We run outdoor distribution stations and need a standard amorphous core, oil-immersed distribution transformer for them. We will buy 300 a year. It is a mid-priced product: losses over its life matter, but so does the purchase price.

1. Rating: 400 kVA, three-phase, 50 Hz, 10 kV to 400 V, connection Dyn11.
2. Five voltage settings, 2.5% apart, changed by hand with the supply off. It must not be possible to close it up between two settings.
3. Losses: at most 200 W idle and 4,520 W at full load. Impedance 4%, within a tenth.
4. It must survive a dead short at the low-voltage terminals for 2 s.
5. Test voltages: high-voltage side 75 kV impulse and 35 kV for one minute; low-voltage side 5 kV.
6. Outdoor use from -25 to +40 °C. Oil at the top may rise 60 K. In service the oil must not meet outside air, and there should be no routine upkeep of a breather.
7. The oil level must be readable from outside. Overpressure must vent away from the bushings and the operator.
8. Size at most 1,100 x 1,500 mm on plan and 1,650 mm high, over everything. Mass at most 2,300 kg with oil. It is lifted filled, on four slings.
9. Plinth: four M12 bolts on 820 x 660 mm.
10. Bushings must suit our spares: high-voltage, a 74 mm cover hole with four M10 studs on a 123 mm circle; low-voltage, a 45 mm cover hole and an M20 stem.
11. Connections: M12 studs for high voltage; busbars with four M12 bolts on 40 x 40 mm for neutral, U and V; an M20 cable lug for W; M12 for earth.
12. Oil must be drained and sampled near the bottom. For repair, the core and coils must lift out without cutting the tank.

The designer's answer:

**What the rating fixes**

400 kVA at 400 V is 577 A a phase. At 10 kV it is 23.1 A a line, or 13.3 A in a delta winding. With 4% impedance a dead short draws 577 / 0.04 = 14.4 kA, with a first peak near 30 kA. The losses to be cooled are 200 + 4,520 = 4,720 W.

**A core folded into two rows**

Amorphous ribbon is only 0.025 mm thick, so I wind it into loops instead of stacking plates. The ribbon is 170 mm wide. Eight loops form five legs in two rows, 10 mm apart, each loop 55 mm thick. A wound leg holds 2 x 55 x 2 x 170 x 0.88 = 32,900 mm2 of metal.

The alternative is one row with loops 110 mm thick. Its turns would be shorter, but the core would grow from 932 to 1,372 mm long. With 166 mm of fins and straps at each end that is over 1,700 mm, against a limit of 1,500.

With 24 low-voltage turns, 231 V gives 9.62 V a turn and 9.62 / (4.44 x 50 x 0.0329) = 1.32 T. The high-voltage winding has 1,039 turns on the middle setting and 26 more or fewer a step.

**Foil inside, wire outside**

The low-voltage winding is copper foil, 440 x 0.75 mm, at 577 / 330 = 1.75 A/mm2. The high-voltage winding is 2.8 mm enamelled wire at 2.2 A/mm2. With mean turns of 1.06 and 1.31 m, the hot copper loses about 1.65 + 2.5 = 4.15 kW. Bars and stray losses bring the estimate to 4.4 kW.

Two 4 mm oil ducts and a 2 mm tube of wound paper part the windings. Each winding also has a duct in its two ends, outside the core's windows, where it costs no core length.

**Keeping a short circuit off the core**

The coils are rectangular, so a short circuit tries to bow their flat sides. Ribbon must not carry that force. The 10 mm between the core's rows gives room for a separate path. Inside each coil an 8 mm glass-epoxy web props the bobbin. Around all three coils goes one closed 8 mm frame of S355, with flanged end posts.

I estimate 106 kN on each post. The two ties, 51 x 8 mm each, then carry 53,000 / 408 = 130 MPa in plain tension. Each post, taken as a beam 549 mm long between the ties, reaches about 200 MPa. End plates bolted to the clamps could take the force instead, but every bolt would then lie in its path. The frame lies in the plane of the flux, so it is no shorted turn.

Eight M12 tie rods clamp the coils endwise through densified-wood beams and bearers. The core hangs on the upper bearers, with 18 mm free above it and 12 below.

**Oil that swells in a shut tank**

The 420 litres grow by about 420 x 0.00075 x 105 K = 33 litres from deepest frost to the hottest full load. An expansion vessel would take that, but it breathes and needs a dryer. I shut the tank and let its fins flex.

The walls are 1 mm steel folded into 56 hollow fins, 750 mm high and 145 or 162 mm deep. Their flats give 13.2 m2, and the wall between them brings the total to about 15.5 m2, so they shed about 305 W/m2. A plain wall of that height has only 2.7 m2.

Sealed at 45 °C, the tank should stand between -23 and +15 kPa at the cover. The relief valve's spring presses with 20 N on a seat between 28 and 30 mm across, so it opens at 28 to 32 kPa. The float gauge and the valve share one column. It turns on its socket and the valve's hood turns on the column, so window and vents are aimed separately and then locked.

**A cover that comes off**

A welded cover would save a gasket, but the repair need rules it out. The 8 mm cover has 36 M12 bolts. Rows of stop bars, 6 mm high, set the squeeze of the 8 mm nitrile gasket at 25%. The core and coils are bolted to the cover and come out with it.

Steel round a single 577 A stem would heat, so 6 mm stainless strips part the cover between the low-voltage holes.

**One handle for three phases**

Three rotary switches could be left on different settings. Instead a 28-tooth, module 2 pinion drives one rack with three silvered bridges. A 45° turn moves it 22 mm, which is the pitch of the contact studs. A pin drops into one of five holes. Between holes it holds the handle 6 mm up, and the screwed guard, whose inner ring passes only 1 mm over a seated handle, will not close.

**Making 300 a year**

Most steel is laser-cut and folded, or sawn from bar; fittings are turned. This needs no costly dies. Hot forging suits the 900 brass terminal flags, and investment casting the 1,200 ball-shaped cover corners. The claws that hold the high-voltage porcelains are sawn from an aluminium extrusion. Bolts, nuts, rods, weld studs, grooved pins and O-rings are bought.

**Order of assembly**

1. Wind and cure the coils, then band all three together.
2. Lace in one row of core loops, slide in the thrust frame and pack it tight, then lace the second row.
3. Fit clamps, tie rods, end plates and copper links.
4. Hang this under the finished cover, connect the leads, dry it and tighten again. Slots allow 4 mm of take-up.
5. Lower it over two locating pins, bolt the cover, fit the gauge and terminals, fill, and seal at 45 °C.

**Check against the brief**

1. Rating and connection: met; 1,039 / 24 = 43.3.
2. Settings: met; 26 / 1,039 = 2.5%, and the guard blocks a half-set handle.
3. Losses and impedance: to be tested. I estimate 4.4 kW under load, close to the limit, and 4.3%, as close to its limit of 4.4. The idle loss isn't estimated yet: 200 W allows the 660 kg of ribbon 0.30 W/kg.
4. Short circuit: to be tested. The foil carries 44 A/mm2 and warms by about 25 K in 2 s, the high-voltage wire 54 and 40 K, and the 60 x 4 mm bars 60 and 50 K.
5. Test voltages: to be tested.
6. Climate: to be tested. I estimate a 55 K rise. The tank has no breather.
7. Level and venting: met; the float's indicator shows in a 20 x 32 mm window, the vents blow out over the rear edge, and none points at a bushing or the handle.
8. Size: met, 971 x 1,338 x 1,458 mm against 1,100 x 1,500 x 1,650. Mass: estimated at 1,900 to 2,100 kg, to be weighed. Lifting: to be proof-loaded on two opposite lugs, since four slings can leave the load on two; each lug is therefore specified for half the load, 2,100 x 9.81 / 2 = 10.3 kN, where an even share would be 5.2. That puts about 21 MPa on a lug beside its hole, and about 105 MPa on its foot, which the slings' slant bends. The 8 mm cover round the foot is bent too, and must still be calculated before the proof load.
9. Plinth: met; four 15 mm holes on 820 x 660 mm.
10. Bushings: met; 74 mm holes with four M10 studs on 123 mm, and 45 mm holes with M20 stems.
11. Connections: met; M12 studs, flags drilled 40 x 40 mm for neutral, U and V, an M20 stem for W, M12 earth pads.
12. Drain and lifting out: met; the drain lies 62 mm over the floor, and what hangs from the cover, 635 x 990 mm, passes walls 654 x 1,004 mm apart. Sampling: met only with a warm tank.

Price: not costed; before release it must be weighed against the losses over the unit's life.

The fins are the weak spot. At the yearly extremes I estimate 220 to 265 MPa in them. Sheet with a nominal yield of 235 would have no margin, and a split fin would spill hot oil, so all four walls are of sheet with a yield of 355 MPa. It flexes alike and leaves 355 / 265 = 1.3, but costs more and springs back further in folding. The welds at the fins' ends gain little from it, so the first tank needs a pressure-cycling test. A fault that opens the relief valve will still leave the fins bulged, and the first tank, full of oil and with the valve held shut, must take 32 kPa there without a leak.

The bulged fins and these other limits stay open until the buyer, whom I have yet to ask, agrees to them:
- Oil may be sampled only from a warm tank, since a cold one draws in air.
- The filler lies below the oil level, so the gauge must be drained before it is opened.
- The terminals are bare, so the unit needs a fence or a platform.
- Slings must be at least 1.5 m long to clear the porcelains.

design.py (build123d, millimetres) builds the pieces and their assembly, and ends with product, the parts list, where each made piece names the folder of its shop programs. Its other words: bodies: what moves as one, the first standing still; joins: how the copies of a body hold; joints: a tree, each at 0 in the pose drawn; after: joints that move first; holds_by: the pair that keeps a setting, or hand, or load; stops: copies that meet at the end of a range; couples: gears, screws, belts and cables; springs: their two ends; order: each copy with the way it comes from, and how far; show: about six seconds of the product at work; comes_out: pulls right out; in_place: wound, tied or threaded where it sits; yearly: how many are made in a year; spec: the ratings, loads, sizes and flows of such a product; tools: tool points with their payload; harnesses: wires and cables with their ends, holds and runs, cut to length; fills: oil, gas, sand, potting or vacuum in a vessel, not drawn. Part 1 of 5:

FILE: design.py
"""Sealed oil-immersed distribution transformer with a five-leg amorphous core: 400 kVA, 10/0.4 kV, Dyn11.

The drain faces -y, the low-voltage (LV) side -x, the high-voltage (HV) side +x.
"""
import math

from build123d import *


# ---------------------------------------------------------------- base and tank
BASE_L, BASE_H, BASE_FLANGE, BASE_T = 890, 100, 65, 5
BASE_WEB_Y = 292
BASE_HOLE_X, BASE_HOLE_Y, BASE_HOLE_D = 410, 330, 15  # plinth bolts M12 on 820 x 660
GUSSET_X, GUSSET_SIDE, GUSSET_T = 315, 55, 8  # on the back channel, which takes what pushes along the tank
TANK_X, TANK_Y = 328, 503  # from the middle to the walls' outer faces
TRAY_H, TRAY_T = 135, 6
FLOOR_Z, TRAY_TOP = BASE_H + TRAY_T, BASE_H + TRAY_H
TRAY_RIB_TOP, LONG_RIB_W, LONG_RIB_H, SHORT_RIB_W, SHORT_RIB_H = 214, 50, 20, 20, 30  # a frame inside the tray takes the walls' outward push
WALL_T, WALL_H, WALL_Z = 1, 800, 217  # the fins take 0.88 litres a kPa: sealed with the oil at 45 C, their middles stand at -19 kPa in the hardest frost and +19 kPa at full load on the hottest day
FIN_GAP, FIN_PITCH, FIN_RIM = 6, 53, 25  # the fins end a weld's width short of tray and rim
FIN_W, FIN_H, FIN_Z = FIN_GAP + 2 * WALL_T, WALL_H - 2 * FIN_RIM, WALL_Z + FIN_RIM
FIN_TIP_R, FIN_END_W, FIN_END_L, FIN_TAPER_L = 3, 5.5, 18, 14  # the ends are pinched to this width and closed square
LONG_FINS, LONG_DEPTH, LONG_END = 16, 145, 75
SHORT_FINS, SHORT_DEPTH, SHORT_END = 12, 162, 25  # the far short wall is alike
FLANK_DEPTHS = (LONG_DEPTH, SHORT_DEPTH)  # the HV side's fins are as deep as the short walls'
ROD_W, ROD_PAST, ROD_IN = 8, 10, 2  # a tip rod passes the last fin's middle, and lies inside the tips
FIN_STRAP_W, FIN_STRAP_T, FIN_STRAP_OUT = 50, 6, 4  # the flat bar under the fins' tips
STRIP_T, STRIP_X, STRIP_Y = 3, 20, 46  # corner strip: its legs, inside
RIM_W, RIM_H, RIM_T = 65, 80, 8
STOP_W, STOP_H, STOP_OUT, INNER_STOP_W = 8, 6, 55, 6  # the cover is drawn down on two rows of stop bars, with gasket and bolts between them
HOOK_T, HOOK_Z, HOOK_W, HOOK_H, HOOK_ROOT, HOOK_THROAT, HOOK_SEAT = 10, 965, 50, 54, 30, (11, 25), 20
FAR_HOOK_Y = 465  # the two hooks of the HV side stand square on their corner strips
EARTH_Y, EARTH_Z, EARTH_PAD, EARTH_PAD_T, EARTH_THREAD = -458, 178, (30, 24, 4), 12, 12  # the second pad, at the opposite corner
PIN_X, PIN_D, PIN_H, PIN_CONE, PIN_WELD = 150, 28, 44, 12, 3  # locating pins, welded in a chamfer: they centre the frame before the cover's skirt reaches the rim

# ---------------------------------------------------------------- drain valve; z counts outward from the tray
DRAIN_X, DRAIN_Z, DRAIN_R, DRAIN_GROOVE = -255, 168, 35, (12, 16)
DRAIN_CAP_Z, DRAIN_CAP_GAP, DRAIN_CAP_R, DRAIN_SHOULDER, DRAIN_END = 28, 4, 31, 75, 82
DRAIN_BORE, DRAIN_SPIGOT, DRAIN_SEAT, DRAIN_ROOM, DRAIN_NECK, DRAIN_MOUTH, DRAIN_CAP_FLOOR = 20, 40, 8, 34, 48, 54, 69
DRAIN_THREAD, DRAIN_THREAD_END, SPINDLE_THREAD, SPINDLE_NUT_Z, DRAIN_PITCH, DRAIN_LIFT = 52, 40, 30, 36, 2, 6
DRAIN_RING_D, DRAIN_RING_Z, DRAIN_NECK_PLAY = 44, 50, 0.1  # the cap seals on an O-ring in the neck, and stops on the neck's mouth
O_RING_CORD, O_RING_GROOVE_W = 2.5, 3.4
NOSE_D, NOSE_END, SPINDLE_NECK, SPINDLE_HEX_Z, SPINDLE_END, SPINDLE_AF = 27, 16, 24, 58, 68, 24
SPINDLE_THREAD_Z, SPINDLE_BORE, SPINDLE_DEPTH, SPINDLE_PORT, SPINDLE_PORT_Z = 37, 16, 49, 12, 26
PLUG_R, PLUG_H, PLUG_THREAD, PLUG_L, PLUG_RELIEF, PLUG_SEAL_T, PLUG_SEAL_FITTED = 16, 10, 16, 15, 2.5, 4, 3.2
PLUG_DISH, PLUG_KEY, PLUG_KEY_DEPTH, PLUG_PILOT, PLUG_PILOT_DEPTH = 15, 8, 9, 8.2, 10

# ---------------------------------------------------------------- cover
COVER_X, COVER_Y, COVER_Z = 410, 580, 1090
COVER_T, COVER_BEND, SKIRT = 8, 10, 35
COVER_R = COVER_BEND + COVER_T
UNDER_Z = COVER_Z - COVER_T
RIM_Z = UNDER_Z - STOP_H
GASKET_T, GASKET_IN, GASKET_W, GASKET_R = 8, 10, 12, 5  # it fills 80% of the room between the inner stop bar and the bolts
SPIGOT_L, SPIGOT_PLAY = COVER_T + 6, 0.5  # of what is set through the cover and welded under it
SEAL_T, SEAL_FITTED = 5, 4  # the small flat seals, free and squeezed
THIN_SEAL_T, THIN_SEAL_FITTED = 2.5, 2
BOLT_OUT, BOLT_HOLE, BOLTS_LONG, BOLTS_SHORT = 32, 14, 12, 8
BOLT_X, BOLT_Y = TANK_X + BOLT_OUT, TANK_Y + BOLT_OUT
BOLT_YS = [BOLT_Y * (2 * i / (BOLTS_LONG - 1) - 1) for i in range(BOLTS_LONG)]
BOLT_XS = [BOLT_X * (2 * i / (BOLTS_SHORT - 1) - 1) for i in range(BOLTS_SHORT)]
BOLTS = [(s * BOLT_X, y) for s in (-1, 1) for y in BOLT_YS] + [(x, s * BOLT_Y) for s in (-1, 1) for x in BOLT_XS[1:-1]]
BOLT_CAP_AF, BOLT_CAP_H, BOLT_CAP_CORNER, BOLT_CAP_EDGE = 26, 11.5, 10, 2
LUG_X, LUG_Y, LUG_W, LUG_H, LUG_T, LUG_HOLE = 236, 434, 80, 90, 10, 32  # for four slings of 1.5 m or more, which clear the porcelains
FAR_LUG_X = 270  # the fourth lug stands further out, so that its shackle clears the bushing beside it
LUGS = [(-LUG_X, -LUG_Y), (LUG_X, -LUG_Y), (FAR_LUG_X, LUG_Y), (-LUG_X, LUG_Y)]
BOND_X, BOND_Y, RIM_BOND_Y, RIM_BOND_Z = 318, 460, 292, 1016  # the studs of the lead that bonds the cover to the tank
BOND_BOSS_D, BOND_BOSS_H, BOND_THREAD, BOND_STUD_H = 18, 10, 8, 24
RIB_X, RIB_L, RIB_H, RIB_T, RIB_FOOT = -60, 940, 60, 10, (160, 25, 25)  # stiffens the cover against the oil's pressure

# ---------------------------------------------------------------- fittings; heights count from the cover's top
HV_X, HV_MIDDLE, HV_PITCH = 140, 60, 346
HV_YS = [HV_MIDDLE + i * HV_PITCH for i in (-1, 0, 1)]
HV_HOLE, HV_STUD_CIRCLE, HV_STUDS = 74, 123, 4  # tank hole of a 12 to 36 kV, 250 A bushing
CLAW_ANGLES = [i * 360 / HV_STUDS for i in range(HV_STUDS)]
HV_FOOT_R, HV_FOOT_TOP, HV_BODY_R, HV_NECK_R = 54, 28, 44, 31
HV_BORE_R, HV_THROAT_R, HV_TAIL_R, HV_CAP_BORE_R = 15, 7, HV_HOLE / 2 - 2, HV_NECK_R + 1
HV_SHEDS, HV_SHED_R, HV_TOP_SHED, HV_TOP_SHED_R = (117, 172), 75, 224, 78
HV_SHED_RISE, HV_TOP_SHED_RISE = 15, 31
HV_TAIL, HV_SHOULDER, HV_TOP, HV_SEAL_DEPTH = -85, 225, 270, 6
HV_CAP_TOP, HV_CONE_H, HV_STEM_TOP, HV_STEM_END, HV_LUG_Z = 284, 8, 356, -135, -112
HV_STEM_D, HV_STEM_EDGE, HV_CAP_R, HV_CAP_SKIRT, HV_CAP_GROOVE_Z, HV_CONE_R = 12, 1.2, 39, 257, 266, 19
HV_COLLAR_AF, HV_COLLAR_H, HV_KEY_PLAY, HV_KEY_CORNER, HV_KEY_DEPTH, HV_TUBE_D = 20, 12, 1.5, 2, 11, 26  # the stem's square collar sits in a square socket of the porcelain
STEM_PLAY, BRAZE_GAP = 0.5, 0.1  # across, round a stem: in caps and cones, and in the HV collar
SEAL_STRETCH, CUSHION_T = 1, 1  # a stem's seal grips it by so much; fibre washers keep metal off the porcelain
CLAW_TOP, CLAW_W, CLAW_HEEL, CLAW_LEG, CLAW_HOLE = HV_FOOT_TOP + 16, 30, 86, 14, 11
LV_X, LV_PITCH, LV_HOLE = -200, 155, 45  # tank hole of a 1 kV, 630 A bushing
LV_YS = [i * LV_PITCH for i in (-1, 0, 1, 2)]  # the neutral, then phases U, V and W in the order of the HV bushings; W has no flag
LV_FOOT_R, LV_WAIST_R, LV_SHED_R, LV_SHED_Z, LV_BORE_R = 46, 30, 46, 42, 11
LV_TOP, LV_COLLAR_R, LV_COLLAR_H, LV_CONE_H = 58, 29, 29, 9
LV_GASKET_D, LV_SEAL_D, STOP_RING_W = 68, 36, 7  # each seal lies inside a hard ring that ends its squeeze
CONTACT_WASHER_D, CONTACT_WASHER_T = 46, 3
LV_STEM_D, LV_CONE_R, LV_SHOULDER_D, LV_SPIGOT_R = 20, 26, 40, LV_HOLE / 2 - 1
LV_COLLAR_Z = LV_TOP + SEAL_FITTED
LV_CONE_Z = LV_COLLAR_Z + LV_COLLAR_H + CUSHION_T
LV_SPRING_Z = LV_CONE_Z + LV_CONE_H
LV_PAD_T, LV_INNER_END, LV_SHOULDER_H, LV_STEM_TOP, LV_STEM_END = 2, -36, 20, 155, -90
LV_LINK_Z = LV_INNER_END - CUSHION_T - LV_SHOULDER_H
LV_FLATS_AF, LV_FLATS_H = 30, 12.2  # on each stem's collar
LOCK_BAR_W, LOCK_BAR_T, LOCK_BAR_END, LOCK_SLOT = 64, 12, 42, (LV_FLATS_AF + 0.4, LV_SHOULDER_D + 0.4, 5)
SLIT_W = 6  # a stainless strip parts the steel between the LV stems
BARREL_Z, BARREL_AF, BARREL_H, BARREL_EDGE, BARREL_THREAD_L, SLIT_DEPTH, BARREL_SLIT = 119, 42, 56, 2, 38, 46, 3
PINCH_Y, PINCH_Z, PINCH_SEAT, PINCH_HOLE, PINCH_HEAD = 15, 20, 9.5, 6.6, 11
FLAG_W, FLAG_H, FLAG_T, FLAG_NECK, FLAG_NECK_W = 80, 82, 8, 4, 36
FORGING_DRAFT, FORGING_FILLET, PALM_STOCK, FOOT_STOCK = 3, 2, 1, 2
PAD_HOLE, PAD_END, PAD_PITCH = 13.5, 20, 40  # bar end 60 and bar end 80
PALM_Z = BARREL_H + FLAG_NECK
FLAG_TOP = PALM_Z + FLAG_H
PAD_HOLES = [(s * PAD_PITCH / 2, FLAG_TOP - PAD_END - i * PAD_PITCH) for i in (0, 1) for s in (-1, 1)]
GAUGE_X, GAUGE_Y, GAUGE_FACING, GAUGE_HOLE = -172, 470, -120, 30
GAUGE_THREAD, GAUGE_PITCH, GAUGE_BORE = 52, 2, 38
SWIVEL_D, SWIVEL_GROOVE_D, SWIVEL_PLAY = 48, 44, 0.1  # the tube turns in its socket and the hood on the head, until set screws lock them in a groove
FOOT_RING_ZS, LEAD_IN_ZS, FOOT_COLLAR_D = (13, 20), (25, 30), 52
LOCK_SCREW, HOOD_SCREW, HOOD_SCREW_Z, HOOD_SCREW_ANGLES, LOCK_PLAY = (8, 12), (6, 8), 318, (162, 234), 0.2
SOCKET_R, SOCKET_H, SOCKET_FLOOR, SOCKET_GROOVE_Z, LOCK_Z, LOCK_ANGLES = 38, 54, 4, 22, 40, (-20, 20)
TUBE_R, HEAD_Z, TUBE_TOP, GLASS_H, HOOD_Z, SEAT_Z, GAUGE_CAP_Z, GAUGE_TOP = 28.5, 211, 231, 54, 312, 327, 354, 368
HEAD_R, BEAD_R, HOOD_R, GAUGE_CAP_R = 30, 32, 31, 33
HEAD_BAND_H, HEAD_BAND_FLATS, HEAD_STEP_Z = 12, 12, 290
FLUTES, FLUTE_D, FLUTE_CIRCLE = 14, 10, 72
GLASS_D, GLASS_T, GLASS_Z = 48, 4, TUBE_TOP + SEAL_FITTED
WINDOW_W, WINDOW_H, WINDOW_Z = 20, 32, 258
GUIDE_Z, GUIDE_T, GUIDE_LIP, GUIDE_PLAY, GUIDE_BORE = 205, 4, 2, 0.3, 4.3
GUIDE_PORTS, GUIDE_PORT_D, GUIDE_PORT_CIRCLE = 5, 11, 22
FLOAT_R, FLOAT_H, FLOAT_RISE, FLOAT_ROD_D, FLOAT_SOCKET = 14, 110, 36, 4, 12
INDICATOR_R, INDICATOR_BORE, INDICATOR_H, INDICATOR_FLOOR = 15, 27, 66, 6
INDICATOR_PORTS, INDICATOR_PORT_D, INDICATOR_PORT_CIRCLE = 5, 7, 18  # they drain it, and let the relief's flow through
FLOAT_TOP, INDICATOR_Z = GUIDE_Z - FLOAT_RISE, GUIDE_Z + GUIDE_T
FLOAT_ROD_TOP = INDICATOR_Z + INDICATOR_FLOOR + 5
THROAT_GAP = 9  # over the raised indicator: the way round its rim is wider than the valve's seat
THROAT_Z = INDICATOR_Z + INDICATOR_H + FLOAT_RISE + THROAT_GAP
TOP_UP_Z, TOP_UP_THREAD, TOP_UP_SEAT, TOP_UP_SEAT_D = 302, 12, 28.5, 18  # at the back, over the highest oil level: the last oil goes in and the air out
TOP_UP_HEAD, TOP_UP_L, TOP_UP_RING = (17, 3), 12, (16, TOP_UP_THREAD + 0.2, 1.5)  # DIN 908 and DIN 7603
SEAT_BORE, SEAT_LIP_D, SEAT_D, SEAT_H, FACE_T, FACE_HOLE, DISC_R, DISC_T, RELIEF_LIFT = 28, 30, 34, 3, 3, 16, 18, 4, 6
VENT_D, VENT_Z, VENT_ANGLES, HOOD_THREAD_L = 13, 332, (144, 180, 216, 252), 12  # at the back, away from the bushings
CAP_SPIGOT_L, SPRING_POCKET_D, SPRING_SEAT_Z, STEM_GUIDE_D, LIFT_STOP_Z = 10, 21, 353, 8, 365
DISC_TOP = SEAT_Z + FACE_T + DISC_T
RELIEF_SPRING = dict(wire=1.6, outer=20, active_coils=4, free_length=27.5, fitted_length=SPRING_SEAT_Z - DISC_TOP)  # 20 N on the seat's narrow lip: it opens at 28 to 32 kPa
FILLER_X, FILLER_Y, NECK_D, NECK_T, NECK_H = 52, -24, 76, 6, 50
NECK_SPIGOT, POST_SPIGOT = 72, 12  # neck and posts stand on turned shoulders with no bead between them, so the gasket's squeeze is as turned
LID_TOP, LID_BOSS_R, LID_BOSS_TOP, LID_SPIGOT_L, BLEED_D, BLEED_THREAD_L = 72, 15, 92, 10, 8, 16
DOG_CIRCLE, DOGS, DOG_D, DOG_H, DOG_REACH, DOG_ROUND, DOG_HOLE = 106, 3, 22, 40, 36, 3, 9
POST_H, POST_FOOT_R, POST_THREAD_L = 48, 14, 16
DOG_ANGLES = [i * 360 / DOGS for i in range(DOGS)]
POSTS = [(FILLER_X + DOG_CIRCLE / 2 * math.cos(math.radians(a)), FILLER_Y + DOG_CIRCLE / 2 * math.sin(math.radians(a))) for a in DOG_ANGLES]
POCKET_X, POCKET_Y, POCKET_D, POCKET_DEPTH, POCKET_HEAD = 190, -98, 22, 110, 3
POCKET_THREAD, POCKET_TOP, POCKET_BORE, POCKET_BORE_L = 24, 20, 14, 120  # for a stem thermometer
POCKET_CAP_R, POCKET_CAP_SHOULDER, POCKET_CAP_TOP, POCKET_CAP_ROOF = 18, 28, 36, 24

# ---------------------------------------------------------------- tap changer
TAP_X, TAP_Y, TAP_HOLE = 36, -145, 31
GLAND_R, GLAND_FLANGE_TOP, GLAND_TOP, GLAND_END, GLAND_BORE = 59, 10, 20, -30, 16
GLAND_THREAD, GUARD_THREAD, GUARD_PITCH = 30, 96, 2
GLAND_SEAT_D = 94  # it is clamped on the cover, metal to metal, and centres the gasket
DOWEL_R, DOWEL_D, DOWEL_L, DOWEL_SEAT_L, DOWEL_HOLE = 36, 8, 20, 13, 8.2  # the dowel sets the dial to the contacts, and takes the guard's torque
GUARD_R, GUARD_TOP, GUARD_BORE, GUARD_ROOF, GUARD_SLOTS, GUARD_SLOT, GUARD_SLOT_Z = 53, 74, 93, 4, 16, (12, 48, 3), 44  # the slots reach down to the dial, so that rain runs off
GUARD_RING_D, GUARD_RING_BORE, GUARD_RING_GAP = 51, 40, 1  # a handle that stands between two taps meets this ring, and the guard does not shut
TAP_STEP, TAPS, INDEX_R, INDEX_HOLE, INDEX_MOUTH, INDEX_DEPTH = 45, 5, 34, 6.5, 9, 8
TAP_SWING = TAP_STEP * (TAPS - 1) // 2
TAP_ANGLES = [i * TAP_STEP - TAP_SWING - 90 for i in range(TAPS)]  # the middle tap points to -y
TICK_R, TICK_L, TICK_W, TICK_DEPTH = 42, 6, 1, 0.3
HANDLE_TOP, HANDLE_LIFT, HANDLE_SEAT, HANDLE_HUB_R, HANDLE_POCKET_D, HANDLE_CAP_T, SQUARE = 50, 8, 32, 17, 28, 3, 12
HANDLE_LIP, HANDLE_LIP_H = 3, 6  # the fingers lift it under this lip
SLEEVE_D, SLEEVE_BORE, SLEEVE_L, HANDLE_CAP_HOLE = HANDLE_POCKET_D - 0.1, 23, 17, 6.6  # the cap's sleeve guides the handle's top, 30 over the foot of its square
INDEX_PIN_D, INDEX_PIN_L, INDEX_PIN_OUT, PIN_SEAT_L = 6, 20, 6, 15
SHAFT_D, JOURNAL_D, SHAFT_SQUARE, SHAFT_THREAD_L, SHAFT_TOP = 20, GLAND_BORE - 0.06, SQUARE - 0.1, 16, HANDLE_TOP + HANDLE_LIFT
O_RING_ZS, O_RING_GROOVE_D = (-15, 5), 12
HANDLE_SPRING = dict(wire=1.6, outer=22, active_coils=4, free_length=38, fitted_length=SHAFT_TOP - HANDLE_SEAT)
MODULE, TEETH, PRESSURE_ANGLE, BACKLASH = 2, 28, 20, 0.2
PITCH_R = MODULE * TEETH / 2
SQUARE_RELIEF_D, SQUARE_RELIEF_PITCH = 4, 10
STUD_PITCH, STUD_OUT, STUD_HEAD_D, STUD_HEAD_H = 22, 44, 16, 3
STUD_OFFSETS = [(i - TAPS / 2) * STUD_PITCH for i in range(TAPS + 1)]
RACK_L, RACK_BACK, RACK_TRAVEL, RACK_GAPS, RACK_PLAY = 580, 58, STUD_PITCH * (TAPS - 1) // 2, 21, 0.3
TONGUE_W, TONGUE_H = 16, 4
SWITCH_W, SWITCH_OUT, BLOCK_L, BLOCK_H, CONTACT_BAR_T, GUIDE_BAR_T = 90, 25, 50, 23, 20, 20  # the bars creep apart by 1 of the contact springs' 5 of preload
SWITCH_L = RACK_L + 2 * (RACK_TRAVEL + BLOCK_L)
SWITCH_BOLT_Y = (SWITCH_L - BLOCK_L) / 2
SWITCH_HOLE, SWITCH_POST_D, SWITCH_THREAD_L, STUD_HOLE, STUD_L, STUD_THREAD_L = 11, 25, 22, 6.2, CONTACT_BAR_T + 15, 17
GROOVE_W, GROOVE_DEPTH, GUIDE_BAR_HOLE = TONGUE_W + 0.2, TONGUE_H + 0.5, GLAND_BORE + 0.1
SWITCH_Z = COVER_Z - 210  # over the floor
STUD_Z = SWITCH_Z + CONTACT_BAR_T
GUIDE_BAR_Z = STUD_Z + BLOCK_H
SWITCH_TOP = GUIDE_BAR_Z + GUIDE_BAR_T
SHAFT_END, SHAFT_SHOULDER = STUD_Z + 1 - COVER_Z, SWITCH_TOP + 0.5 - COVER_Z
SQUARE_SPANS = [(SHAFT_END, GUIDE_BAR_Z - COVER_Z), (GLAND_TOP - 1, SHAFT_TOP)]  # for the pinion, and for the handle
PINION_H, RACK_H = BLOCK_H - 0.5, BLOCK_H - STUD_HEAD_H
BRIDGE_L, BRIDGE_W, BRIDGE_T, BRIDGE_EDGE, BRIDGE_PLAY, BRIDGE_POCKET, SPRING_HOLE = 34, 14, 6, 1, 0.3, 7.5, 10
CONTACT_SPRING = dict(wire=1, outer=9, active_coils=4, free_length=16, fitted_length=11)

# ---------------------------------------------------------------- core, coils and frame
RIBBON_W, ROW_GAP, BUILD, BAND_T, WINDOW_R = 170, 10, 55, 1, 6.5
CORE_WINDOW_H, INNER_WINDOW, OUTER_WINDOW = 500, 150, 92
LEG = BUILD + BAND_T
COIL_PITCH = INNER_WINDOW + 2 * LEG
COIL_YS = [i * COIL_PITCH for i in (-1, 0, 1)]
BARRIER_YS = [i * COIL_PITCH for i in (-0.5, 0.5)]
OUTER_LOOP_Y = COIL_PITCH + LEG + OUTER_WINDOW / 2
CORE_X, CORE_Y = RIBBON_W + ROW_GAP / 2, COIL_PITCH + OUTER_WINDOW + 2 * LEG
FOOT_L, FOOT_W, FOOT_H, FOOT_HOLE = 480, 60, 40, PIN_D + 2
FOOT_PAD, FOOT_PAD_FITTED, FOOT_PAD_X = (30, 40, 10), 8, 210  # four carry the active part at this squeeze, and take up 2 either way in the tank's depth
FRAME_T, CLAMP_X, CLAMP_FLANGE, END_FLANGE = 5, 255, 45, 52
YOKE_PAD_L, YOKE_PAD_T, BOARD_T, ROW_SPACER_W = 2 * CORE_Y - 80, 3, 4, 35
COIL_H, FOIL_H, HV_H = 460, 440, 420
BEARER_W, BEARER_H, BEAM_H = 20, 16, 78  # the clamps close on the coils: the pads stay 18 over the core, and 12 under it for the lapped joints
FRAME_Z = FLOOR_Z + FOOT_PAD_FITTED + FOOT_H
FRAME_H = COIL_H + 2 * (BEARER_H + BEAM_H + FRAME_T)
MIDDLE_Z, FRAME_TOP = FRAME_Z + FRAME_H / 2, FRAME_Z + FRAME_H
COIL_Z, COIL_TOP = MIDDLE_Z - COIL_H / 2, MIDDLE_Z + COIL_H / 2
CORE_Z = COIL_TOP + BEARER_H + BAND_T - CORE_WINDOW_H / 2  # the loops hang on the coils' upper bearers
TAKE_UP = 4  # slots leave so much each way: the tie rods are tightened again after drying, and the frame bolts and links last
FRAME_BOLT_Y, FRAME_BOLT_UP, FRAME_BOLT_HOLE = 444, 31, 11
TIE_X, TIE_Y, TIE_L, TIE_HOLE, TIE_TUBE = 228, 416, 730, 14, (21, 13)  # the end rods, at 5 kN each: 30 clear of the HV windings
MID_TIE_X, TIE_BAR = 240, (2 * (CLAMP_X - 1), 50, 12)  # the rods between the phases, at 10 kN each: 14 clear, with their paper tubes
HANGER_X, HANGER_Y, HANGER_L, HANGER_HOLE, BOSS_H = 200, 435, 300, 18, 25
HANGER_BAR, HANGER_BAR_Y = (2 * (CLAMP_X - 2 * FRAME_T), 60, 12), 425
HANGER_BAR_HOLES = [(HANGER_X, HANGER_Y - HANGER_BAR_Y, HANGER_HOLE), (TIE_X, TIE_Y - HANGER_BAR_Y, TIE_HOLE)]
BOBBIN_PLAY, BOBBIN_T, LV_BUILD, DUCT, TUBE_T, HV_BUILD = 3, 4, 20, 4, 2, 30  # impedance 4.3%, load loss 4.4 kW
BAR_W, BAR_T = 60, 4
STICK_W, STICK_PITCH, BAR_STICK_YS = 10, 40, (25, 52)  # two more lie beside each lead bar
STICK_XS, STICK_YS = ([i * STICK_PITCH for i in range(-n, n + 1)] for n in (4, 1))
STAY_XS = STICK_XS[::4]
EYE_X, EYE_Y, EYE_R = CORE_X + BOBBIN_PLAY + BOBBIN_T + BAR_T, LEG + BAND_T + BOBBIN_PLAY + BOBBIN_T, 7  # inside of the LV winding
BAR_Y = EYE_Y - EYE_R - BAR_W / 2  # start and finish bar are staggered by so much each way, and a spanner reaches the bolts of both
START_YS, FINISH_YS = ([y + s * BAR_Y for y in COIL_YS] for s in (-1, 1))
TUBE_OUT = LV_BUILD + DUCT
HV_OUT = TUBE_OUT + TUBE_T + DUCT
LV_END_X = EYE_X + LV_BUILD + DUCT  # each winding has a cooling duct in both its ends, outside the core's window, and grows by it along x
HV_SHIFT = -(BAR_T + TUBE_T) / 2  # what is wound over the finish bar and its shield is longer by them, toward the LV side
HV_EYE_X = EYE_X + DUCT - HV_SHIFT
COIL_X, COIL_Y, COIL_R = (eye + HV_OUT + HV_BUILD for eye in (HV_EYE_X + DUCT, EYE_Y, EYE_R))  # outside of the HV winding
HV_VOLTS, LV_VOLTS, HZ, HV_PHASE_AMPS, LV_AMPS = 10000, 400, 50, 13.3, 577
LV_TURNS, FOIL_T, HV_TURNS, TAP_TURNS, HV_WIRE = 24, 0.75, 1039, 26, 2.8  # 9.62 V a turn, 1.32 T; HV on the middle tap
BEAM_L, BEAM_W, BEAM_FORK = 2 * TIE_Y, CLAMP_X - 2 * FRAME_T - CORE_X, 16
BEARER_YS = [s * (EYE_Y + out) for s in (-1, 1) for out in (LV_BUILD / 2, HV_OUT + HV_BUILD / 2)]
NOTCH_W, NOTCH_H, BARRIER_W, BARRIER_H = 124, 30, 420, COIL_H + 2 * (BEARER_H - TAKE_UP)
END_PAD_W, END_PAD_H, END_PAD_X = 90, 460, 105
HAND_HOLE, HAND_HOLE_X, HAND_HOLE_UP = 74, 192, 54
START_X, START_BEND, START_TOP, NEUTRAL_Z = 270, 19, 900, 800  # lead bars: middle of the riser, bend over the coil, top; the neutral bar's lower edge
FINISH_X, FINISH_BEND, FINISH_TOP, LINK_GAP = 293, 7, 940, 15
LINK_BOLT_ZS, STAR_BOLT_ZS = ([top - PAD_END - i * PAD_PITCH for i in (0, 1)] for top in (FINISH_TOP, START_TOP))
LINK_BOLT_L, LINK_WASHER = 40, (30, 13, 6)  # DIN 7349 on both faces of each lap: 25 kN puts 55 MPa on the copper
BAR_RISERS = [(x, y) for x, ys in ((START_X, START_YS), (FINISH_X, FINISH_YS)) for y in ys]
CLEAT_W, CLEAT_T, CLEAT_UP, CLEAT_BOLT_Y, CLEAT_HOLE = 55, 20, 29, COIL_PITCH / 2, 9
CLEAT_PAD_L, CLEAT_PAD_T, CLEAT_NOTCH = 30, 8, 50
CLEAT_Z, BAR_SLOT = FRAME_TOP - CLEAT_UP, (BAR_W + 6, BAR_T + 1)
LEAD_X, DELTA_X, LEAD_HOLE, LINE_OFFSET = 282, 304, 5, 95
HV_DUCT_X, LEAD_WAY_D = HV_SHIFT + COIL_X - (HV_BUILD + DUCT) / 2, 5.5
TAP_WAYS = [(HV_DUCT_X - 6 * (-1) ** i, (i - TAPS / 2) * 14) for i in range(TAPS + 1)]  # the leads rise through the end ring: the taps from layers 4 and 5, in turn
LINE_WAYS = {"start": (HV_DUCT_X - 13, -52), "finish": (HV_DUCT_X + 13, 52)}  # and the ends from layers 1 and 8
RAIL_W, RAIL_L, RAIL_H, TAPE_YS = 12, 580, 20, (230, -40, -310)
RAIL_Z = CLEAT_Z + CLEAT_T / 2
BRACE_W, BRACE_Z, DELTA_Y = 40, 910, -380  # the line leads' upper cleat, and where the delta's long side passes it
CLEAT_YS = [y + dy for y in COIL_YS for dy in (-LINE_OFFSET, *STUD_OFFSETS, LINE_OFFSET)]
BRACE_YS = [y + dy for y in COIL_YS for dy in (-LINE_OFFSET, LINE_OFFSET)][:-1] + [DELTA_Y]
STRAP_W, STRAP_T, STRAP_TAB_W, STRAP_TAB_L, STRAP_BOLT_Y, STRAP_HOLE = 8, 0.5, 20, 30, 452, 6.6
RING_T, BOND_RING_T = 1, 1.5  # room for a crimped ring under its washer
STAY_W, STAY_T = 20, (COIL_PITCH - BOARD_T) / 2 - COIL_Y
SUPPORT_T, SUPPORT_NOTCH_R = 6, 6
SUPPORT_Y = COIL_PITCH + COIL_Y + STAY_T + SUPPORT_T / 2
COIL_BAND_W, COIL_BAND_T, COIL_BAND_ZS = 30, 1.5, (-110, 0, 110)  # from the middle of the coils
THRUST_T, THRUST_H, THRUST_OUT, THRUST_CORNER, THRUST_R = 8, 600, 485, 455, 15  # the thrust frame and the bobbins' webs stand between the core's rows, and prop each flat side in its middle
THRUST_WINDOW_H = CORE_WINDOW_H - 2 * BAND_T
THRUST_FLANGE = (100, 5, THRUST_WINDOW_H - 2 * THRUST_R)
PACKING, PACKING_ZS = (120, BOARD_T, 70), (-165, -55, 55, 165)  # between the bands
PACKING_Y = SUPPORT_Y + (SUPPORT_T + BOARD_T) / 2
THRUST_IN = PACKING_Y + BOARD_T / 2 + THRUST_FLANGE[1]  # the inner flange stays 15 from the HV winding and 3 from the core
THRUST_WAY = (110, 570, 10)  # in each end plate, round the frame's post
STRAP_DROP = (THRUST_H + STRAP_T) / 2  # from the core's middle to the layer in which the earth strap's tabs lie

# ---------------------------------------------------------------- threads and standard parts
PITCH = {4: 0.7, 6: 1, 8: 1.25, 10: 1.5, 12: 1.75, 16: 2, 20: 2.5}
TAP_DRILL = {4: 3.3, 6: 5, 8: 6.8, 10: 8.5, 12: 10.2, 16: 14, 20: 17.5}
FINE, FINE_RELIEF = 1.5, 1.2  # the pitch of plugs, pocket and gland, and the depth of their reliefs
RELIEF_W, RELIEF_DEPTH, RECESS_DEPTH, MOUTH_CHAMFER = 3, 1.5, 0.3, 0.4  # behind an outside and an inside thread, and at a hole's mouth
RUN_OUT, DRILL_POINT, CENTRE_HOLE = 3, 140, 4  # pitches of core hole under a blind thread; degrees; across
HEX_AF = {4: 7, 6: 10, 8: 13, 10: 16, 12: 18, 16: 24, 20: 30, 30: 46}
HEAD_H = {6: 4, 8: 5.3, 10: 6.4, 12: 7.5}
NUT_H = {4: 3.2, 6: 5.2, 8: 6.8, 10: 8.4, 12: 10.8, 16: 14.8, 20: 18}
THIN_NUT_H = {12: 6, 20: 10, 30: 15}
WASHER_T = {12: 2.5, 16: 3}
WASHER_D = {12: (24, 13), 16: (30, 17)}
CONICAL_T = {6: 1.5, 8: 2, 10: 2.5, 12: 3, 20: 5}  # DIN 6796; drawn flat, though they keep some cone on copper, wood and rubber
CONICAL_D = {6: (14, 6.4), 8: (18, 8.4), 10: (23, 10.5), 12: (29, 13), 20: (45, 21)}
SPRING_WASHER_T = {8: 2, 12: 1.5}  # lock washers, pressed flat: no wider than a ring terminal's palm
SPRING_WASHER_D = {8: (14.8, 8.4), 12: (18, 13)}
BOND_NUT_Z = BOND_BOSS_H + BOND_RING_T + SPRING_WASHER_T[BOND_THREAD]

UP = (Align.CENTER, Align.CENTER, Align.MIN)
DOWN = (Align.CENTER, Align.CENTER, Align.MAX)
CUT = Mode.SUBTRACT
FLIP = Rot(180, 0, 0)
SIDES = (-1, 1)
CORNERS = [(-1, -1), (1, -1), (1, 1), (-1, 1)]


# ================================================================ sketches
class Bevel(float):
    """The size of a chamfer, in the place of a corner's radius."""


EDGE, MOUTH, THREAD_START = Bevel(0.5), Bevel(MOUTH_CHAMFER), Bevel(RELIEF_DEPTH)


def outline(points, plane=Plane.XY):
    """A closed outline through (u, v), or (u, v, size) where the corner is rounded or chamfered."""
    with BuildSketch(plane) as s:
        Polygon(*[p[:2] for p in points], align=None)
        for u, v, size in (p for p in points if len(p) == 3):
            (chamfer if isinstance(size, Bevel) else fillet)(s.vertices().sort_by_distance((u, v, 0))[0], float(size))
    return s.sketch


def half_section(points):
    """The (r, z) outline of a round piece."""
    return outline(points, Plane.XZ)


def relief(r, start, end, depth=RELIEF_DEPTH):
    """The floor of the groove in which an outside thread of radius r runs out."""
    return [(r - depth, start), (r - depth, end)]


def recess(r, start, end):
    """The same for an inside thread."""
    return relief(r, start, end, -RECESS_DEPTH)


def o_ring_groove(r, floor_d, z):
    """An O-ring's groove at that height, in a shaft of radius r."""
    low, high = z - O_RING_GROOVE_W / 2, z + O_RING_GROOVE_W / 2
    return [(r, low, 0.2), (floor_d / 2, low), (floor_d / 2, high), (r, high, 0.2)]


def point_depth(d):
    """How far a drill's point runs ahead of its full diameter."""
    return d / 2 / math.tan(math.radians(DRILL_POINT / 2))


def drilled(d, depth):
    """The room of a blind hole, from z = 0 down to the drill's point."""
    with BuildPart() as p:
        revolve(half_section([(0, 0), (d / 2, 0), (d / 2, -depth), (0, -depth - point_depth(d))]), Axis.Z)
    return p.part


def centre_hole():
    """The room of the tailstock's point, from z = 0 down."""
    with BuildPart() as p:
        Cone(0, CENTRE_HOLE / 2, CENTRE_HOLE / 2 / math.tan(math.radians(30)), align=DOWN)
    return p.part


def tapped(d, depth, pitch=None):
    """The room of a blind thread, from z = 0 down: chamfer, thread, and the core hole under it. A pitch makes it a fine one."""
    with BuildPart() as p:
        add(drilled(d - pitch if pitch else TAP_DRILL[d], depth + RUN_OUT * (pitch or PITCH[d])))
        Cylinder(d / 2, depth, align=DOWN)
        Cone(d / 2, d / 2 + MOUTH, MOUTH, align=DOWN)
    return p.part


def folded(line, t, radius, plane):
    """The section of sheet of thickness t along its middle line, bent with that inside radius."""
    ways = [(Vector(b) - Vector(a)).normalized() for a, b in zip(line, line[1:])]
    left, right = [], []
    for point, a, b in zip(line, ways[:1] + ways, ways + ways[-1:]):
        out = Vector(-a.Y - b.Y, a.X + b.X) * (t / 2 / (1 + a.dot(b)))
        turn = a.cross(b).Z
        for side, edge in ((1, left), (-1, right)):
            p = Vector(point) + out * side
            edge.append((p.X, p.Y) if abs(turn) < 1e-9 else (p.X, p.Y, radius if turn * side > 0 else radius + t))
    return outline(left + right[::-1], plane)


def channel(half, depth, t, radius, plane):
    """A folded U with its back on v = 0, by its outside sizes; a negative depth folds it down."""
    u, v = half - t / 2, math.copysign(t / 2, depth)
    return folded([(-u, depth), (-u, v), (u, v), (u, depth)], t, radius, plane)


def ring(outer, inner, height):
    """A washer, seal or length of tube, standing on z = 0."""
    with BuildPart() as p:
        Cylinder(outer / 2, height, align=UP)
        Hole(inner / 2)
    return p.part


def block(length, width, height):
    """A plain bar or board, standing on z = 0."""
    with BuildPart() as p:
        Box(length, width, height, align=UP)
    return p.part


def rod(d, start, end, edge):
    """A round bar along z with chamfered ends."""
    with BuildPart() as p:
        with Locations((0, 0, start)):
            Cylinder(d / 2, end - start, align=UP)
        chamfer(p.edges().filter_by(GeomType.CIRCLE), edge)
    return p.part


# ================================================================ standard parts
def hexagon(d, height):
    flat = HEX_AF[d] / 2
    corner = flat / math.cos(math.radians(30))
    edge = 0.8 * (corner - flat)
    with BuildPart() as p:
        with BuildSketch():
            RegularPolygon(corner, 6)
        extrude(amount=height)
        revolve(half_section([(0, 0), (flat - 0.01, 0), (corner + 0.01, edge), (corner + 0.01, height - edge), (flat - 0.01, height), (0, height)]), Axis.Z, mode=Mode.INTERSECT)
    return p.part


def make_bolt(d, length):
    with BuildPart() as p:
        add(hexagon(d, HEAD_H[d]))
        Cylinder(d / 2, length, align=DOWN)
    return p.part


def make_nut(d, heights=NUT_H):
    with BuildPart() as p:
        add(hexagon(d, heights[d]))
        Hole(d / 2)
    return p.part


def make_washer(d):
    return ring(*WASHER_D[d], WASHER_T[d])


def make_conical_washer(d):
    return ring(*CONICAL_D[d], CONICAL_T[d])


def make_spring_washer(d):
    return ring(*SPRING_WASHER_D[d], SPRING_WASHER_T[d])


def socket_screw(d, length, head_d, head_h, key, crown=0):
    with BuildPart() as p:
        Cylinder(d / 2, length, align=DOWN)
        if head_h:
            Cylinder(head_d / 2, head_h, align=UP)
            fillet(p.edges().sort_by(Axis.Z)[-1], crown)
        with BuildSketch(Plane.XY.offset(head_h)):
            RegularPolygon(key / 2, 6, major_radius=False)
        extrude(amount=-3, mode=CUT)
    return p.part


def make_bolt_cap():
    """Pushed onto the head of an M12 bolt, it keeps the rain off head and washer."""
    with BuildPart() as p:
        with BuildSketch() as s:
            RegularPolygon(BOLT_CAP_AF / 2, 6, major_radius=False)
            fillet(s.vertices(), BOLT_CAP_CORNER)
        extrude(amount=BOLT_CAP_H)
        fillet(p.edges().group_by(Axis.Z)[-1], BOLT_CAP_EDGE)
        with BuildSketch():
            RegularPolygon(HEX_AF[12] / 2, 6, major_radius=False)
        extrude(amount=WASHER_T[12] + HEAD_H[12], mode=CUT)
        Cylinder(WASHER_D[12][0] / 2 + 0.2, WASHER_T[12] + 0.5, align=UP, mode=CUT)
    return p.part


def make_claw_stud():
    with BuildPart() as p:
        add(rod(10, 0, 65, 0.6))
        Cylinder(7, 3, align=UP)  # the weld collar
    return p.part


def grooved_pin(d, length):
    """Three ridges on its upper half bite into its seat."""
    with BuildPart() as p:
        add(rod(d, 0, length, d / 10))
        with Locations((0, 0, length / 2)), PolarLocations(d / 2, 3):
            Box(0.16, 0.8, length / 2 - 1, align=UP)
    return p.part


def make_index_pin():
    return grooved_pin(INDEX_PIN_D, INDEX_PIN_L)


def make_gland_dowel():
    return grooved_pin(DOWEL_D, DOWEL_L)


def make_o_ring(bore):
    with BuildPart() as p:
        Torus((bore + O_RING_CORD) / 2, O_RING_CORD / 2)
    return p.part


def coil_spring(sizes):
    return ring(sizes["outer"], sizes["outer"] - 2 * sizes["wire"], sizes["fitted_length"])


# ================================================================ base and tank
def make_base_channel():
    with BuildPart() as p:
        section = Plane((0, 0, BASE_H / 2), x_dir=(0, 0, -1), z_dir=(1, 0, 0))
        extrude(channel(BASE_H / 2, BASE_FLANGE, BASE_T, BASE_T, section), BASE_L / 2, both=True)
        with Locations(*[(s * BASE_HOLE_X, BASE_HOLE_Y - BASE_WEB_Y) for s in SIDES]):
            Hole(BASE_HOLE_D / 2)
    return p.part


def make_base_gusset():
    with BuildPart() as p:
        extrude(outline([(0, 0), (-GUSSET_SIDE, 0), (-GUSSET_SIDE, -12), (-12, -GUSSET_SIDE), (0, -GUSSET_SIDE)], Plane.YZ), GUSSET_T / 2, both=True)
    return p.part


def make_tray():
    with BuildPart() as p:
        extrude(channel(TANK_X + TRAY_T, TRAY_H, TRAY_T, TRAY_T, Plane.XZ), TANK_Y + TRAY_T, both=True)
    return p.part


def make_tray_end():
    with BuildPart() as p:
        extrude(outline([(-TANK_X, TRAY_T, TRAY_T), (TANK_X, TRAY_T, TRAY_T), (TANK_X, TRAY_H), (-TANK_X, TRAY_H)]), TRAY_T)
    return p.part


def make_tray_drain_end():
    with BuildPart() as p:
        add(make_tray_end())
        with Locations((DRAIN_X, DRAIN_Z - BASE_H)):
            Hole(DRAIN_SPIGOT / 2 + 0.25)
    return p.part


def make_long_tray_rib():
    return block(2 * TANK_Y, LONG_RIB_W, LONG_RIB_H)


def make_short_tray_rib():
    return block(2 * (TANK_X - LONG_RIB_W), SHORT_RIB_W, SHORT_RIB_H)


def wall_length(count, end):
    return (count - 1) * FIN_PITCH + FIN_W + 2 * end


def fin(depth, skin):
    """One fold with its rounded tip and pinched ends, less that much skin."""
    body, pinched, crease = FIN_W / 2 - skin, FIN_END_W / 2 - skin, FIN_H / 2 - FIN_END_L
    tip, tip_r = depth + WALL_T - skin, FIN_TIP_R - skin
    upper = [(body, crease - FIN_TAPER_L), (pinched, crease), (pinched, FIN_H / 2 - skin)]
    side = [(x, -z) for x, z in upper[::-1]] + upper
    with BuildPart() as p:
        extrude(outline([(-body, 0), (body, 0), (body, tip, tip_r), (-body, tip, tip_r)]), FIN_H / 2, both=True)
        extrude(outline(side + [(-x, -z) for x, z in side], Plane.XZ), 2 * tip, both=True, mode=Mode.INTERSECT)
    return p.part

def fin_wall(count, depth, end):
    """Strip folded into hollow fins toward +y, open to the oil."""
    fold, oil = fin(depth, 0), fin(depth, WALL_T)
    with BuildPart() as p:
        Box(wall_length(count, end), WALL_T, WALL_H, align=Align.MIN)
        with Locations(*[(end + FIN_W / 2 + i * FIN_PITCH, 0, WALL_H / 2) for i in range(count)]):
            add(fold)
            add(oil, mode=CUT)
    return p.part


def make_long_fin_wall():
    return fin_wall(LONG_FINS, LONG_DEPTH, LONG_END)


def make_deep_fin_wall():
    return fin_wall(LONG_FINS, FLANK_DEPTHS[1], LONG_END)


def make_short_fin_wall():
    return fin_wall(SHORT_FINS, SHORT_DEPTH, SHORT_END)


def rod_length(count):
    return (count - 1) * FIN_PITCH + 2 * ROD_PAST


def make_long_fin_rod():
    return block(rod_length(LONG_FINS), ROD_W, ROD_W)


def make_short_fin_rod():
    with BuildPart() as p:
        Cylinder(ROD_W / 2, rod_length(SHORT_FINS))
    return p.part


def make_long_fin_strap():
    return block(rod_length(LONG_FINS), FIN_STRAP_W, FIN_STRAP_T)


def make_short_fin_strap():
    return block(rod_length(SHORT_FINS), FIN_STRAP_W, FIN_STRAP_T)


def make_corner_strip():
    """Laps both walls at a corner, between tray and rim; its origin is half-way up."""
    t = STRIP_T / 2
    with BuildPart() as p:
        extrude(folded([(-STRIP_X, t), (t, t), (t, -STRIP_Y)], STRIP_T, STRIP_T, Plane.XY), (RIM_Z - RIM_H - TRAY_TOP) / 2, both=True)
    return p.part


def rim_angle(half, holes):
    """Mitred to a frame round the tank; a corner's bolt passes through the mitre."""
    tip = half + RIM_W
    with BuildPart() as p:
        extrude(outline([(0, 0), (RIM_W, 0), (RIM_W, RIM_T), (RIM_T, RIM_T), (RIM_T, RIM_H), (0, RIM_H)], Plane.YZ), tip, both=True)
        extrude(outline([(-half, 0), (half, 0), (tip, RIM_W), (-tip, RIM_W)]), RIM_H, mode=Mode.INTERSECT)
        with Locations(*[(x, BOLT_OUT) for x in holes]):
            Hole(BOLT_HOLE / 2)
    return p.part


def make_long_rim():
    return rim_angle(TANK_Y, BOLT_YS)


def make_short_rim():
    return rim_angle(TANK_X, BOLT_XS)


def make_long_stop_bar():
    return block(2 * (TANK_Y + STOP_OUT), STOP_W, STOP_H)


def make_short_stop_bar():
    return block(2 * TANK_X - 20, STOP_W, STOP_H)


def make_long_inner_stop():
    return block(2 * (TANK_Y + INNER_STOP_W), INNER_STOP_W, STOP_H)


def make_short_inner_stop():
    return block(2 * TANK_X, INNER_STOP_W, STOP_H)


def make_lashing_hook():
    near, far = HOOK_THROAT
    with BuildPart() as p:
        extrude(outline([(0, 0), (HOOK_W, 0, 30), (HOOK_W, HOOK_H, 22), (far, HOOK_H, 3), (far, HOOK_SEAT, 6), (near, HOOK_SEAT, 6), (near, HOOK_ROOT), (0, HOOK_ROOT)], Plane.XZ),
                HOOK_T / 2, both=True)
    return p.part


def earth_pad_blank():
    with BuildPart() as p:
        with BuildSketch():
            RectangleRounded(*EARTH_PAD)
        extrude(amount=EARTH_PAD_T)
    return p.part


def make_earth_pad():
    with BuildPart() as p:
        add(earth_pad_blank())
        Hole(EARTH_THREAD / 2)  # M12, for the station's earth lug
    return p.part


def make_locating_pin():
    with BuildPart() as p:
        revolve(half_section([(0, 0), (PIN_D / 2, 0, Bevel(PIN_WELD)), (PIN_D / 2, PIN_H - PIN_CONE), (PIN_D / 4, PIN_H), (0, PIN_H)]), Axis.Z)
    return p.part


# ---------------------------------------------------------------- drain valve
def make_drain_body():
    bore, spigot, room, neck = DRAIN_BORE / 2, DRAIN_SPIGOT / 2, DRAIN_ROOM / 2, (DRAIN_NECK - DRAIN_NECK_PLAY) / 2
    thread, nut, shoulder, (near, far) = DRAIN_THREAD / 2, SPINDLE_THREAD / 2, DRAIN_CAP_Z - DRAIN_CAP_GAP, DRAIN_GROOVE
    outside = [(spigot, -TRAY_T, EDGE), (spigot, 0), (DRAIN_R, 0), (DRAIN_R, near, 2), (DRAIN_CAP_R, near), (DRAIN_CAP_R, far), (DRAIN_R, far, 2), (DRAIN_R, shoulder, 2),
               *relief(thread, shoulder, DRAIN_CAP_Z), (thread, DRAIN_CAP_Z), (thread, DRAIN_THREAD_END), (neck, DRAIN_THREAD_END + thread - neck),
               *o_ring_groove(neck, DRAIN_RING_D, DRAIN_RING_Z), (neck, DRAIN_MOUTH, EDGE)]
    inside = [(nut, DRAIN_MOUTH, MOUTH), (nut, SPINDLE_NUT_Z), (room, SPINDLE_NUT_Z), (room, DRAIN_SEAT), (bore, DRAIN_SEAT), (bore, -TRAY_T)]
    with BuildPart() as p:
        revolve(half_section(outside + inside), Axis.Z)
    return p.part


def make_drain_spindle():
    """A hollow screw: backed off its seat, it lets oil in by the cross hole and out at its end."""
    nose, neck, thread, face = NOSE_D / 2, SPINDLE_NECK / 2, SPINDLE_THREAD / 2, DRAIN_SEAT + THIN_SEAL_FITTED
    with BuildPart() as p:
        revolve(half_section([(0, face), (nose, face), (nose, NOSE_END), (neck, NOSE_END), (neck, SPINDLE_THREAD_Z - thread + neck), (thread, SPINDLE_THREAD_Z),
                              (thread, SPINDLE_HEX_Z), (0, SPINDLE_HEX_Z)]), Axis.Z)
        with BuildSketch(Plane.XY.offset(SPINDLE_HEX_Z)):
            RegularPolygon(SPINDLE_AF / 2, 6, major_radius=False)
        extrude(amount=SPINDLE_END - SPINDLE_HEX_Z)
        with Locations((0, 0, SPINDLE_END)):
            add(drilled(SPINDLE_BORE, SPINDLE_DEPTH), mode=CUT)
        with Locations((0, 0, SPINDLE_PORT_Z)):
            Cylinder(SPINDLE_PORT / 2, SPINDLE_THREAD, rotation=(90, 0, 0), mode=CUT)
    return p.part


def make_drain_face():
    with BuildPart() as p:
        Cylinder(NOSE_D / 2, THIN_SEAL_T, align=DOWN)
    return p.part


def make_drain_cap():
    z, thread, plug, room, neck = DRAIN_CAP_Z, DRAIN_THREAD / 2, PLUG_THREAD / 2, DRAIN_ROOM / 2, DRAIN_NECK / 2
    band, run_out = DRAIN_R - 1, DRAIN_THREAD_END + 2 * DRAIN_PITCH
    outside = [(band, z, 1.5), (band, z + 10, 2), (DRAIN_CAP_R, z + 10), (DRAIN_CAP_R, DRAIN_SHOULDER, 3), (neck, DRAIN_SHOULDER), (neck, DRAIN_END, 2)]
    inside = [(plug, DRAIN_END, MOUTH), (plug, DRAIN_CAP_FLOOR), (room, DRAIN_CAP_FLOOR), (room, DRAIN_MOUTH), (neck, DRAIN_MOUTH), (neck, run_out + 3), (neck + 1.2, run_out),
              *recess(thread, run_out, DRAIN_THREAD_END), (thread, DRAIN_THREAD_END), (thread, z, MOUTH)]
    with BuildPart() as p:
        revolve(half_section(outside + inside), Axis.Z)
    return p.part


def make_plug():
    """The sampling plug of the drain and the vent plug of the filler."""
    thread = PLUG_THREAD / 2
    with BuildPart() as p:
        revolve(half_section([(0, -PLUG_L), (thread, -PLUG_L, Bevel(1)), (thread, -PLUG_RELIEF), *relief(thread, -PLUG_RELIEF, 0, FINE_RELIEF), (PLUG_R, 0, 1), (PLUG_R, PLUG_H, 3), (0, PLUG_H)]), Axis.Z)
        with BuildSketch(Plane.XY.offset(PLUG_H)):
            RegularPolygon(PLUG_KEY / 2, 6, major_radius=False)
        extrude(amount=-PLUG_KEY_DEPTH, mode=CUT)
        with Locations((0, 0, PLUG_H)):
            add(drilled(PLUG_PILOT, PLUG_PILOT_DEPTH), mode=CUT)
            Cone(0, PLUG_DISH / 2, PLUG_DISH / 2, align=DOWN, mode=CUT)
    return p.part


def make_plug_seal():
    return ring(30, PLUG_THREAD, PLUG_SEAL_T)


# ================================================================ cover
def make_cover():
    """Its top lies on z = 0."""
    holes = [(HV_HOLE, [(HV_X, y) for y in HV_YS]), (LV_HOLE, [(LV_X, y) for y in LV_YS]), (BOLT_HOLE, BOLTS), (TAP_HOLE, [(TAP_X, TAP_Y)]), (DOWEL_HOLE, [(TAP_X, TAP_Y + DOWEL_R)]),
             (GAUGE_HOLE, [(GAUGE_X, GAUGE_Y)]), (NECK_SPIGOT + SPIGOT_PLAY, [(FILLER_X, FILLER_Y)]), (POST_SPIGOT + SPIGOT_PLAY, POSTS), (POCKET_D + SPIGOT_PLAY, [(POCKET_X, POCKET_Y)])]
    with BuildPart() as p:
        extrude(channel(COVER_X, -SKIRT, COVER_T, COVER_BEND, Plane.XZ), COVER_Y - COVER_R, both=True)
        extrude(channel(COVER_Y, -SKIRT, COVER_T, COVER_BEND, Plane.YZ), COVER_X - COVER_R, both=True)
        with BuildSketch():
            for d, places in holes:
                with Locations(*places):
                    Circle(d / 2)
            with Locations((LV_X, (LV_YS[0] + LV_YS[-1]) / 2)):
                Rectangle(SLIT_W, LV_YS[-1] - LV_YS[0])
        extrude(amount=-COVER_T, mode=CUT)
    return p.part


def make_cover_corner():
    """A weld-in ball corner that closes the turned-down edge."""
    with BuildPart() as p:
        with BuildSketch(Plane.XZ):
            with BuildLine():
                RadiusArc((0, 0), (COVER_R, -COVER_R), COVER_R)
                Polyline((COVER_R, -COVER_R), (COVER_R, -SKIRT), (COVER_BEND, -SKIRT), (COVER_BEND, -COVER_R))
                RadiusArc((0, -COVER_T), (COVER_BEND, -COVER_R), COVER_BEND)
                Line((0, -COVER_T), (0, 0))
            make_face()
        revolve(axis=Axis.Z, revolution_arc=90)
    return p.part
